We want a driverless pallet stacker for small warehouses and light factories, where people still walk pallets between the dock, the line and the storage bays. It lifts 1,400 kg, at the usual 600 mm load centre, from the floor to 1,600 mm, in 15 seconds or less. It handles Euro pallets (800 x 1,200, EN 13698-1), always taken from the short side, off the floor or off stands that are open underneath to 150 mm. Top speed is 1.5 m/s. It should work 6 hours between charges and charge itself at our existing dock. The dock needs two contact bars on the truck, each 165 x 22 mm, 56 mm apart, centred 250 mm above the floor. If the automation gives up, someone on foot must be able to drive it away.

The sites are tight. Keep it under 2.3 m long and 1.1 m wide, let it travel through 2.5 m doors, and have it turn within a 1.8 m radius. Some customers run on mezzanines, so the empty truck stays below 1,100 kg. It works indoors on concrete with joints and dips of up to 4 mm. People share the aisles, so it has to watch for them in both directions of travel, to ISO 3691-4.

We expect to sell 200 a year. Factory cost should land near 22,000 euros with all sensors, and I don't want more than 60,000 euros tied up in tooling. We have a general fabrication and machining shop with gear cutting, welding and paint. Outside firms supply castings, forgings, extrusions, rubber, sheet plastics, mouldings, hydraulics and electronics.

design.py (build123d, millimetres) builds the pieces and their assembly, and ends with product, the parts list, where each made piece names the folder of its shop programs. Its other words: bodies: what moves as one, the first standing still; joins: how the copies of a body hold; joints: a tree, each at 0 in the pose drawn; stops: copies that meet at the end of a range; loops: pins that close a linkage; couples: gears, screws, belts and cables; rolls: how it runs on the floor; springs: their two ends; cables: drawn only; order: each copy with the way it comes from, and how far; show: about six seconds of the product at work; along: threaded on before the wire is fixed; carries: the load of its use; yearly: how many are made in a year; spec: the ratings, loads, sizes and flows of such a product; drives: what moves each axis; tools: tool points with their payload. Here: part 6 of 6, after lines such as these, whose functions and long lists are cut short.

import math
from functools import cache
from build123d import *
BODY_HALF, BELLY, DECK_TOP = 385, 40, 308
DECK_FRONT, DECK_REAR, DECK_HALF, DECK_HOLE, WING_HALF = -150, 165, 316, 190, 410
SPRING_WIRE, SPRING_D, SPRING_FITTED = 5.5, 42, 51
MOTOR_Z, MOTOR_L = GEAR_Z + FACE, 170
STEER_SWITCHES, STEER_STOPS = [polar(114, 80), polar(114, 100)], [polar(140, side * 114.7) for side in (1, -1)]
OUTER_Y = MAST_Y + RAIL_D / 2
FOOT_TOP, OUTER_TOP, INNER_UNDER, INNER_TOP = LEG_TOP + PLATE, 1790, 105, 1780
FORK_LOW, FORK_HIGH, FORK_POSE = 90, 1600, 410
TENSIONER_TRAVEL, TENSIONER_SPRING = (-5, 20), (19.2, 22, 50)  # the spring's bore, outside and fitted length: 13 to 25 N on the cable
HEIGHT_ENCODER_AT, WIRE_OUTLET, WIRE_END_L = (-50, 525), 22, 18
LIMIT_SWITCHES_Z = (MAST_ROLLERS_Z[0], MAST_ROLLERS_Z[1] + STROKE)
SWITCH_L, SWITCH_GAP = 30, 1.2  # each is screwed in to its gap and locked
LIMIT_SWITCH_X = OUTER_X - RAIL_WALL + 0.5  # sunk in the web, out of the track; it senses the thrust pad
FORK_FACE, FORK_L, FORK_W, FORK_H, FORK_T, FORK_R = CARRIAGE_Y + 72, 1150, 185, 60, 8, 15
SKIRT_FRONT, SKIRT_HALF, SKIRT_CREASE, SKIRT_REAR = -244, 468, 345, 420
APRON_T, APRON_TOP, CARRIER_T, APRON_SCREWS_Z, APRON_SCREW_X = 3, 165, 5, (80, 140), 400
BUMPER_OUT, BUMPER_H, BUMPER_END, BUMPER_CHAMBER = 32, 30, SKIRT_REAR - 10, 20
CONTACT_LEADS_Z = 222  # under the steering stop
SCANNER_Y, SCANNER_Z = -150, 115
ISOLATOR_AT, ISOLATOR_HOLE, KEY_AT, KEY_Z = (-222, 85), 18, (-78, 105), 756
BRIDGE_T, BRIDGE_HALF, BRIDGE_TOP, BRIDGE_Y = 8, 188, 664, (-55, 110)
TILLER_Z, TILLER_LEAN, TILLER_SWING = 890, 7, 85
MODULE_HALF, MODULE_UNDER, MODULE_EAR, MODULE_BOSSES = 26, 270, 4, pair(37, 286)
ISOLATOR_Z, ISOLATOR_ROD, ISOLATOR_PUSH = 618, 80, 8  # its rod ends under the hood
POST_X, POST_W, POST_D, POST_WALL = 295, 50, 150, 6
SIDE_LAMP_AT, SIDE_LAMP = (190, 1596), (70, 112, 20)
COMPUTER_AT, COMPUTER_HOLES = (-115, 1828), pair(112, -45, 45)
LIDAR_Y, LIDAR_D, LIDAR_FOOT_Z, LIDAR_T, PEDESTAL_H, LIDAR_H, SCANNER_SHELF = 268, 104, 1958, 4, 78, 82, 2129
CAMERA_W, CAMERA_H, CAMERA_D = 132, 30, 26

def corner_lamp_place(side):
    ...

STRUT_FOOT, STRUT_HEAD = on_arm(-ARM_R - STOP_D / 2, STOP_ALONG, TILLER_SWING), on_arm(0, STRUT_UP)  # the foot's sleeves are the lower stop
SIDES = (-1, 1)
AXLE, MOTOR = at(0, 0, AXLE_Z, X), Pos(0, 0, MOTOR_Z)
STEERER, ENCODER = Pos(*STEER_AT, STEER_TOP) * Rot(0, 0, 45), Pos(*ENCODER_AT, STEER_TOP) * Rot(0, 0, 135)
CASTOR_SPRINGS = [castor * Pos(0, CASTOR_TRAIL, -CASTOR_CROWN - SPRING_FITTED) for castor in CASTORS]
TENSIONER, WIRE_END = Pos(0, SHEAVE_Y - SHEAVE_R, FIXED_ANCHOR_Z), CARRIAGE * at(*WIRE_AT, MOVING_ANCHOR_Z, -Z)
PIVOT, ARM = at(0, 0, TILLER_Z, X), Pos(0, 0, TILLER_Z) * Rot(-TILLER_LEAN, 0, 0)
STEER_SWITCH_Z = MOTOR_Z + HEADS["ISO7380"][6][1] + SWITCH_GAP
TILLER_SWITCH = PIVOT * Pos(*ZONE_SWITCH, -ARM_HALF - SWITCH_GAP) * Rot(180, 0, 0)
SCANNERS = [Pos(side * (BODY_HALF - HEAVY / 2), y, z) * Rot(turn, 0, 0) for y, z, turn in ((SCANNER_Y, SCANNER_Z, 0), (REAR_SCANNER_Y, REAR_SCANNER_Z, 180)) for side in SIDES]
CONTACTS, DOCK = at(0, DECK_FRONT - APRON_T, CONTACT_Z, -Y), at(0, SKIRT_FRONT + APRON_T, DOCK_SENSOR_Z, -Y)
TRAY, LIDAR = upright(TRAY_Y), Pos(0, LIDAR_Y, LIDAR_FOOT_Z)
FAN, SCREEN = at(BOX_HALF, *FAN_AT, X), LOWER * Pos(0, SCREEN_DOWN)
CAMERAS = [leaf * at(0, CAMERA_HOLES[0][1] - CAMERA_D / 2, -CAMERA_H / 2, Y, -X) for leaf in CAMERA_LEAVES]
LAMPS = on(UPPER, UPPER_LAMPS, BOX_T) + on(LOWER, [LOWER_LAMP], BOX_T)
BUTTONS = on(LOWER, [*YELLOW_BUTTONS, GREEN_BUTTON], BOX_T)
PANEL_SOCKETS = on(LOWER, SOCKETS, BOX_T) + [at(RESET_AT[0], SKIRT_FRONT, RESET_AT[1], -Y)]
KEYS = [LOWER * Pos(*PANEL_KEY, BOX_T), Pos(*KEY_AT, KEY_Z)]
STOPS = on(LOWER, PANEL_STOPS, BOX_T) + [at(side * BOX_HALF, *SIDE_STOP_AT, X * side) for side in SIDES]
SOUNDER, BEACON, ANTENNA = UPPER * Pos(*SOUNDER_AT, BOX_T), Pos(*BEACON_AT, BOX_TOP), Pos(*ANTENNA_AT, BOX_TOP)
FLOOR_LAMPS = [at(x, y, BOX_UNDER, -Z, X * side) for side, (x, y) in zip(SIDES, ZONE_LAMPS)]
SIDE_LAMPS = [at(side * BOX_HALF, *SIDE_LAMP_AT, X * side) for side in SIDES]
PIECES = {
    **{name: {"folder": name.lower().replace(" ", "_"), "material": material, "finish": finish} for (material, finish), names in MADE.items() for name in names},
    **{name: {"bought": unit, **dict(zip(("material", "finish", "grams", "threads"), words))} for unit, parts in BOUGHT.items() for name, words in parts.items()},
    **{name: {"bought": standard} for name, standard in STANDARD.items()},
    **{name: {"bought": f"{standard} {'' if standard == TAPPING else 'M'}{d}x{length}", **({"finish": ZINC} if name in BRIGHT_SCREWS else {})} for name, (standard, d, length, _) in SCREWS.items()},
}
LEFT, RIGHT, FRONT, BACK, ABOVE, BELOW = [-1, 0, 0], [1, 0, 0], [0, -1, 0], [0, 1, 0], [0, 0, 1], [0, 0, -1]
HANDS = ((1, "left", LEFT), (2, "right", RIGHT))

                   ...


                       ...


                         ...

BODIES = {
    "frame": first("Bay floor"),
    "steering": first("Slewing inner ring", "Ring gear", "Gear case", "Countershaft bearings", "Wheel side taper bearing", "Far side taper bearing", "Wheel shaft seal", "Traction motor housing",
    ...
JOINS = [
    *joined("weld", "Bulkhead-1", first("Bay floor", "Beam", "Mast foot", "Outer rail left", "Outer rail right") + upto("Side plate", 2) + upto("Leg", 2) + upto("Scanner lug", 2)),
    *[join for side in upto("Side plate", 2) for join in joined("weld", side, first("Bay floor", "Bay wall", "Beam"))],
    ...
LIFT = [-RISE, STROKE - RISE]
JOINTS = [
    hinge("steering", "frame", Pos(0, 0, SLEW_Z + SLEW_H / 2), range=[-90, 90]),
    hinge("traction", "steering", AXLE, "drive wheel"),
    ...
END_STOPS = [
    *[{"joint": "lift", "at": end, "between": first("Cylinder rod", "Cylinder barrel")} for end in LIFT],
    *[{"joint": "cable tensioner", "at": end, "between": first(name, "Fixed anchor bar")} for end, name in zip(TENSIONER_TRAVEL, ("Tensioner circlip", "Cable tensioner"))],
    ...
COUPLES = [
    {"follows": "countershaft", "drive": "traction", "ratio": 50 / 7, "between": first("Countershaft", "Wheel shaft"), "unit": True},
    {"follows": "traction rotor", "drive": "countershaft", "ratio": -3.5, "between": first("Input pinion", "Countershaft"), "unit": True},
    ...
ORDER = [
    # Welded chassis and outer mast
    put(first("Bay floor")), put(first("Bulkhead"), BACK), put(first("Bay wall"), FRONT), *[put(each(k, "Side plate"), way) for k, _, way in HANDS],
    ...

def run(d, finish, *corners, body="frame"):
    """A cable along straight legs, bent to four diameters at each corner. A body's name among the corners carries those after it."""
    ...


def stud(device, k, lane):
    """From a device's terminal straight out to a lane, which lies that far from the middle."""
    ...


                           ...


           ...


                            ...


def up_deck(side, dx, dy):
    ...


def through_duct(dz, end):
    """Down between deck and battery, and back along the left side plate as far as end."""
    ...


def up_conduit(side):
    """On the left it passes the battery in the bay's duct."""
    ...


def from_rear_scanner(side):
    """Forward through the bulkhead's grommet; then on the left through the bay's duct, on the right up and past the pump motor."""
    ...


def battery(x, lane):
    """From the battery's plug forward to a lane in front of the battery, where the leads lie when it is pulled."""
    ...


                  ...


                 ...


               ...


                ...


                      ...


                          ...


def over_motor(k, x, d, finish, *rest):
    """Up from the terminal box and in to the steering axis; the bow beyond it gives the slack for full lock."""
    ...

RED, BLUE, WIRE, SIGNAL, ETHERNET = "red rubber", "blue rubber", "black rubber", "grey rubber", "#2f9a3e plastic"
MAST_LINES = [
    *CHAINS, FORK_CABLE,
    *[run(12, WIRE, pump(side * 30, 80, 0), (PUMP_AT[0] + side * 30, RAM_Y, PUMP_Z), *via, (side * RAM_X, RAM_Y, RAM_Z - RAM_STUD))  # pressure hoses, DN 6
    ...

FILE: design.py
POWER_LINES = [
    run(12, RED, *battery(-26, 215), (-210, 165, ISOLATOR_Z), (-210, ISOLATOR_AT[1] + 38, ISOLATOR_Z)),
    run(12, RED, (-234, ISOLATOR_AT[1] + 38, ISOLATOR_Z), (-234, 180, ISOLATOR_Z), (-305, 185, 580), *into("Fuse holder", 0, 310)),
    run(12, RED, *stud("Fuse holder", 1, 315), *into("Main contactor", 0, 315)),
    run(10, RED, *stud("Main contactor", 1, 335), (-335, 25, 600), (-300, 150, 652), (300, 160, 640), *into("Traction controller", 0, 335)),
    run(10, RED, *stud("Main contactor", 1, 300), (-300, 180, 450), (30, 186, 470), (190, 186, 560), pump(-60, 20, 295), pump(-10, 82, 295), pump(-10, 82, 212)),
    run(12, BLUE, *battery(26, 190), (215, 190, 630), pump(0, -30, 355), pump(0, -30, 248)),
    run(10, BLUE, pump(0, -30, 248), pump(0, -30, 325), (318, 185, 615), *into("Traction controller", 1, 310)),
    run(8, RED, (-62, DECK_FRONT - APRON_T, CONTACT_LEADS_Z), (-62, -124, CONTACT_LEADS_Z), *up_deck(-1, 0, 0), *into("Charge contactor", 1, 300)),
    run(8, RED, *stud("Charge contactor", 0, 325), *into("Fuse block", 0, 325)),
    run(8, RED, *stud("Fuse holder", 1, 298), *into("Fuse block", 3, 298)),
    run(8, BLUE, (58, DECK_FRONT - APRON_T, CONTACT_LEADS_Z), (58, -124, CONTACT_LEADS_Z), *up_deck(1, 0, 0), *into("Traction controller", 1, 295)),
    run(10, RED, *stud("Main contactor", 1, 308), *into("Fuse block", 1, 308)),
    run(6, RED, *stud("Fuse block", 4, 290), (-290, 178, 400), (288, 178, 400), *into("Steering controller", 0, 288)),
    run(6, BLUE, *stud("Traction controller", 1, 288), *into("Steering controller", 1, 288)),
    run(10, RED, *stud("Fuse holder", 1, 290), *into("Fuse block", 2, 290)),
    run(4, RED, *stud("Fuse block", 5, 275), *into("Converter", 0, 275)),
    run(4, BLUE, *stud("Steering controller", 1, 298), (298, 184, 420), (-285, 184, 420), *into("Converter", 1, 285)),
    *[over_motor(k, 10 * k - 20, 8, "orange rubber", (300 + 10 * k, 172 - 12 * k, 604), *into("Traction controller", 2 + k, 300 + 10 * k)) for k in range(3)],
    over_motor(3, 14, 6, SIGNAL, (335, 136, 604), *into("Traction controller", 5, 335)),
    run(5, SIGNAL, spot(MOTOR, 40, 0, MOTOR_L + 62), spot(MOTOR, 74, 0, MOTOR_L + 62), (70, -55, 560), (28, -93, 545), (28, -93, MOTOR_Z + 160), body="steering"),
    run(4, WIRE, spot(MOTOR, -45.3, -45.3, MOTOR_L + 34), spot(MOTOR, -62, -62, MOTOR_L + 34), (-31, -93, 530), (-31, -93, MOTOR_Z + 160), body="steering"),
    run(8, "orange rubber", spot(STEERER, 0, 36, 198), spot(STEERER, 0, 36, 272), (170, 190, 590), (290, 175, 550), *into("Steering controller", 2, 290)),
    run(10, WIRE, *stud("Converter", 2, 335), *up_conduit(-1), (-POST_X + 20, 125, 1715), *board(0)),
    run(6, WIRE, *stud("Converter", 3, 300), (-300, 175, 372), (270, 185, 372), *io(20)),
]
CHASSIS_LINES = [
    run(8, SIGNAL, *io(6)[::-1], *up_conduit(1), (POST_X - 20, 115, 1540), (-100, 115, 1540), *safety(5)),
    run(5, SIGNAL, *battery(0, 198), (-120, 195, 660), (100, 195, 660), (290, 180, 480), *io(13)),
    run(5, SIGNAL, *stud("Traction controller", 6, 282), *io(0)),
    run(5, SIGNAL, *stud("Steering controller", 3, 280), *io(1)),
    run(5, SIGNAL, spot(ENCODER, 0, 0, 60), spot(ENCODER, 0, 0, 110), (-40, 176, 480), (280, 176, 480), *into("Steering controller", 4, 280)),
    *[run(3, SIGNAL, (x, y, STEER_SWITCH_Z + SWITCH_L), (x, y, 390), (x + 20, 170, 392), (290, 170, 392), *io(18 + (x > 0))) for x, y in STEER_SWITCHES],
    *[run(4, WIRE, *stud(name, 2, 292), (-292, 192, 500), (285, 192, 500), *io(k)) for k, name in ((10, "Main contactor"), (11, "Charge contactor"))],
    run(4, WIRE, pump(10, 82, 212), pump(10, 82, 262), pump(76, 30, 262), (345, 200, 520), (284, 170, 470), *io(12)),
    run(4, WIRE, pump(-30, -85, 17), pump(-30, -85, 80), (300, 165, 370), *io(27)),
    run(5, SIGNAL, (HEIGHT_ENCODER_AT[0], HEIGHT_ENCODER_AT[1] - 29, FOOT_TOP + 15), (HEIGHT_ENCODER_AT[0], 390, FOOT_TOP + 15), (183, 390, 345), (183, 190, 345), (305, 160, 345), *io(26)),
    *[run(3, SIGNAL, (-LIMIT_SWITCH_X - SWITCH_L, OUTER_Y, z), (-350, OUTER_Y, z), *via, (-350, 400, LIMIT_SWITCHES_Z[0]), *through_duct(dz, 390)[::-1], (300, 192, 364 + 3 * dz), *io(k))
      for k, z, dz, via in zip((24, 25), LIMIT_SWITCHES_Z, (-10, -6), ([], [(-324, 452, 1560), (-324, 452, 260), (-350, 470, LIMIT_SWITCHES_Z[0] + 3)]))],
    *[run(6, ETHERNET, spot(scanner, -side * 50, 0, 24), (side * 285 - 20 * (side < 0), SCANNER_Y, SCANNER_Z + 24), *([(-270, -180, 130), (250, -180, 130)] if side < 0 else []), *up_deck(1, side * 9, -4), *io(7 + (side > 0)))
      for side, scanner in zip(SIDES, SCANNERS)],
    *[run(6, ETHERNET, *from_rear_scanner(side), *io(k)) for side, k in zip(SIDES, (17, 5))],
    *[run(3, WIRE, *behind(corner_lamp_place(side).location, 12, 32), *([(-300, -145, 278), (250, -145, 278)] if side < 0 else [(310, -125, 235)]), *up_deck(1, side * 3, -11), *io(14 + (side > 0))) for side in SIDES],
    run(4, SIGNAL, (68, DECK_FRONT - APRON_T, CONTACT_LEADS_Z + 4), (68, -132, CONTACT_LEADS_Z + 4), *up_deck(1, -8, 7), *io(16)),
    run(4, SIGNAL, spot(DOCK, 0, 0, -26), spot(DOCK, 0, 0, -50), (240, -150, 120), *up_deck(1, 0, 10), *io(21)),
    run(4, SIGNAL, *behind(PANEL_SOCKETS[2], 42, 70), (260, -130, 110), *up_deck(1, 8, 7), *io(22)),
    run(4, WIRE, *[(x, y, BELLY + BUMPER_H / 2) for x, y in ((SKIRT_HALF + BUMPER_CHAMBER, BUMPER_END), (SKIRT_HALF + BUMPER_CHAMBER, SKIRT_REAR + 12), (440, SKIRT_REAR + 12), (440, -168), (300, -168))],  # through the right side beam
        *up_deck(1, 10, 1), *io(23)),
    run(6, SIGNAL, spot(ARM, 0, 0, MODULE_UNDER), spot(ARM, 0, 0, 235), spot(ARM, 17, 13, 190), spot(ARM, 17, 13, 70), "tiller hub", (14, 18, TILLER_Z), (2, 0, 858), (2, 0, 700),
        "frame", (2, 0, 608), (70, 20, 620), (150, 128, 625), (302, 128, 625), *io(2), body="tiller arm"),
    run(3, SIGNAL, *[spot(TILLER_SWITCH, 0, 0, out) for out in (20, 33)], (-62, 38, 857), (-28, 34, 857), (-3.5, 0, 864), (-3.5, 0, 700),
        "frame", (-3.5, 0, 612), (-40, 40, 625), (140, 135, 632), (302, 135, 632), *io(3), body="tiller hub"),
    run(4, SIGNAL, (0, 31, BRIDGE_TOP - BRIDGE_T - 12), (0, 125, BRIDGE_TOP - BRIDGE_T - 12), (296, 142, 615), *io(4)),
    run(4, SIGNAL, *behind(KEYS[1], 42, 68), (-110, 140, 675), (-278, 168, 668), (-278, 168, 440), *into("Converter", 4, 278)),
]
LIDAR_LEAD = [spot(LIDAR, 70, 0, LIDAR_T + PEDESTAL_H + 12), (130, 262, 2054), (178, 240, 2030), (170, 200, 1985), *roof(1, -3, 0, 1975), (60, 120, 1720)]
TOP_SCANNER_LEAD = [(0, LIDAR_Y + 38, SCANNER_SHELF + 22), (0, LIDAR_Y + 62, SCANNER_SHELF + 22), (32, LIDAR_Y + 80, SCANNER_SHELF + 10), (32, LIDAR_Y + 80, 1945),  # down behind one leg of the spine
                    (110, 300, 1945), *roof(1, 2, 4, 1955), (70, 112, 1720)]
BOX_LINES = [
    *[run(3, WIRE, *behind(place, 42, 75), *board(1 + k)) for k, place in enumerate([*LAMPS, SOUNDER])],
    run(3, WIRE, *behind(BEACON, 16, 60), *board(6)),
    run(3, WIRE, spot(FAN, 0, 0, -26), spot(FAN, 0, 0, -60), *board(7)),
    run(5, WIRE, *board(8)[::-1], (-40, 175, 1725), (-40, 220, 1725), (-40, 220, COMPUTER_AT[1] - 65)),
    run(8, WIRE, *board(9)[::-1], *terminal(14)),
    run(6, SIGNAL, *board(10, 8)[::-1], (-30, 128, 1712), *safety(10)),
    run(5, WIRE, *terminal(0)[::-1], (30, 135, 1690), (-90, 135, 1690), *safety(9)),
    run(4, WIRE, *terminal(1)[::-1], *network(11)),
    run(5, WIRE, spot(SCREEN, 60, 0, -36), spot(SCREEN, 60, 0, -80), *terminal(2)),
    run(6, WIRE, spot(SCREEN, -60, 30, -36), spot(SCREEN, -60, 30, -80), (-80, 220, 1715), (-80, 220, COMPUTER_AT[1] - 65)),
    run(5, ETHERNET, (-120, 220, COMPUTER_AT[1] - 65), (-120, 220, 1720), (-60, 125, 1700), *network(8)),
    run(5, ETHERNET, *safety(4)[::-1], *network(4)),
    *[run(4, "yellow rubber", *behind(place, 42, 75), *safety(k)) for k, place in enumerate(STOPS)],
    *[run(3, SIGNAL, *behind(place, 42, 75), *safety(k)) for k, place in zip((6, 7, 12, 8), [*BUTTONS, KEYS[0]])],
    *[run(3, WIRE, *behind(place, 42, 62), (side * 250, 125, 1528), (136 + 4 * side, 125, 1528), *terminal(9 + (side > 0))) for side, place in zip(SIDES, FLOOR_LAMPS)],
    *[run(3, WIRE, *behind(place, 16, 60), (side * 220, 135, SIDE_LAMP_AT[1] + 110), (-48 + 12 * side, 118, SIDE_LAMP_AT[1] + 80), *safety(14 + (side > 0))) for side, place in zip(SIDES, SIDE_LAMPS)],
    *[run(5, ETHERNET, *behind(place, 42, 75), (-40, 105, 1545), *network(k)) for k, place in enumerate(PANEL_SOCKETS[:2])],
    run(3, WIRE, *behind(ANTENNA, 16, 200), (-200, 130, 1700), *network(10)),
    *[run(d, finish, *way, *end) for way, size, port, k in ((LIDAR_LEAD, 7, 9, 7), (TOP_SCANNER_LEAD, 5, 7, 8))  # each is a hybrid cable that parts in the box into data and 24 V
      for d, finish, end in ((size, WIRE, network(port)), (3, RED, terminal(k)))],
    *[run(4, finish, spot(camera, end, 0, 13), spot(camera, end * 1.4, 0, 13), *via, *roof(k, dx, dy, 1952), (40 * k - 20, 112, 1720), *network(port)) for camera, finish, end, via, k, dx, dy, port in (
        (CAMERAS[0], WIRE, CAMERA_W / 2, [(-338, 262, 1952), (-270, 245, 1975), (-200, 200, 2000)], 0, -3, 0, 6), (CAMERAS[1], WIRE, -CAMERA_W / 2, [(338, 262, 1945)], 1, 3, -3, 5),
        (CAMERAS[2], ETHERNET, -CAMERA_W / 2, [(-120, -40, 1940), (-135, 40, 1936)], 0, 3, 0, 2))],
]

product = {
    "name": "Autonomous pallet stacker",
    "yearly": 200,
    "pieces": PIECES,
    "bodies": BODIES,
    "joins": JOINS,
    "joints": JOINTS,
    "stops": END_STOPS,
    "loops": [{"between": ["gas spring rod", "tiller hub"], "at": spot(PIVOT, *STRUT_FOOT, 0), "axis": RIGHT}],
    "couples": COUPLES,
    "springs": [{"copy": f"Castor spring-{k}", "from": [f"{hand} castor", spot(CASTOR_SPRINGS[k - 1], 0, 0, SPRING_FITTED)], "to": [f"{hand} castor arm", spot(CASTOR_SPRINGS[k - 1])]} for k, hand, _ in HANDS]
    + [{"copy": "Tensioner spring-1", "from": ["frame", spot(TENSIONER)], "to": ["cable tensioner", spot(TENSIONER, 0, 0, -TENSIONER_SPRING[2])]}],
    "rolls": {"along": BACK, "driven_by": "traction",
              "wheels": [["traction", "Drive tyre-1"], *[[f"{hand} castor wheel", f"Castor wheel-{k}"] for k, hand, _ in HANDS], *[[f"load roller {k}", f"Load roller tread-{k}"] for k in range(1, 5)]]},
    "drives": [
        {"joint": "traction", "by": first("Traction motor stator", "Traction motor rotor"), "rated": 110, "peak": 250, "speed": 747, "brake": True},  # 4.6 N m x 25 x 0.96; the brake gives 400
        {"joint": "steering", "by": first("Steering motor", "Steering rotor"), "rated": 180, "peak": 400, "speed": 90},  # 1.27 N m x 200 x 0.85 gives 216
        # 7.5 l/min onto two 35 mm rods, at 180 bar (2.8 kW) and at the relief valve's 190. Both cylinders push, and the brake is the check valve
        {"joint": "lift", "by": first("Cylinder barrel", "Cylinder rod"), "rated": 34600, "peak": 36500, "speed": 65, "brake": True}],
    "tools": [{"on": "Carriage plate-1", "at": [0, FORK_FACE + 600, FORK_POSE], "payload_kg": 1400}],
    "carries": [{"on": upto("Fork", 2), "newtons": 13734}],
    # Rails
    #   Power, 24 V 300 A peak: battery, its plug, isolator, 250 A fuse, main contactor; then the traction controller (200 A), the pump's start contactor (160 A) and, by a 50 A fuse,
    #   the steering controller. Traction is held to 80 A while the pump runs. The isolator cuts every rail. Minus runs from the plug to the pump motor's stud and on to the controllers.
    #   Charge, 29 V 100 A: front contact bars, charge contactor, 125 A fuse, 250 A fuse, isolator, battery; dead until the signal pads and the docking transceiver agree.
    #   A flat truck is charged by hand at the battery's second socket, under the cover, which needs nothing of the truck.
    #   Logic, 24 V 10 A: 15 A fuse, converter, which the collar's key switches on and off; to the chassis I/O module and, up the left conduit, to the distribution board, whose fuses feed computer, fan and terminal row.
    #   Terminal row, 24 V 3 A behind a 5 A fuse: safety controller, Ethernet switch, lidar, top scanner, screen and zone lamps. The switch feeds the three cameras over their Ethernet cables.
    # Drives
    #   Traction motor: three phases from the traction controller; brake and encoder by the grey cable beside them, all twisting over the steering axis.
    #   Steering motor and its encoder: one hybrid cable from the steering controller, which also reads the absolute encoder.
    #   Pump contactor, lowering valve, main and charge contactor coils, corner lamps: outputs of the chassis I/O module.
    # Inputs
    #   Chassis I/O module, a socket for each lead: four safety scanners, bumper, docking transceiver, signal pads, height encoder, four limit switches, tiller switch, tiller module, tiller sensor, battery CAN.
    #   Safety controller: four emergency stops on two channels, and the I/O module by the right conduit. A stop opens the main contactor and drops the brake.
    #   It switches the scanners' fields by speed and direction, from the two-channel traction encoder. Forks first, the rear pair looks over the lowered forks
    #   or under the raised load, and stops the truck as a stop button does; only at 0.3 m/s, to enter a pallet on the floor or a stand, does its field leave out the load or the stand's feet.
    #   It also reads the reset, pause and start buttons and the panel's mode key, and has an output for each side lamp.
    #   Ethernet switch, a port for each: computer, safety controller, lidar, top scanner, three cameras, two service sockets; the antenna has its own socket.
    #   Board: four lamps, sounder, beacon.
    "cables": MAST_LINES + POWER_LINES + CHASSIS_LINES + BOX_LINES,
    "order": ORDER,
    "show": [{"move": {"lift": LIFT[0]}, "seconds": 0.7}, {"move": {"traction": -360}, "seconds": 1}, {"move": {"lift": LIFT[1]}, "seconds": 1.5}, {"move": {"traction": 0, "lift": 0}, "seconds": 1.3},
             {"move": {"steering": 70, "tiller swivel": 50, "tiller pitch": 50}, "seconds": 0.9}, {"move": {"steering": 0, "tiller swivel": 0, "tiller pitch": 0}, "seconds": 0.8}],
    "spec": {"size": [1000, 2075, 2215], "grams": 950000, "volts": 24, "run_hours": 6},
}
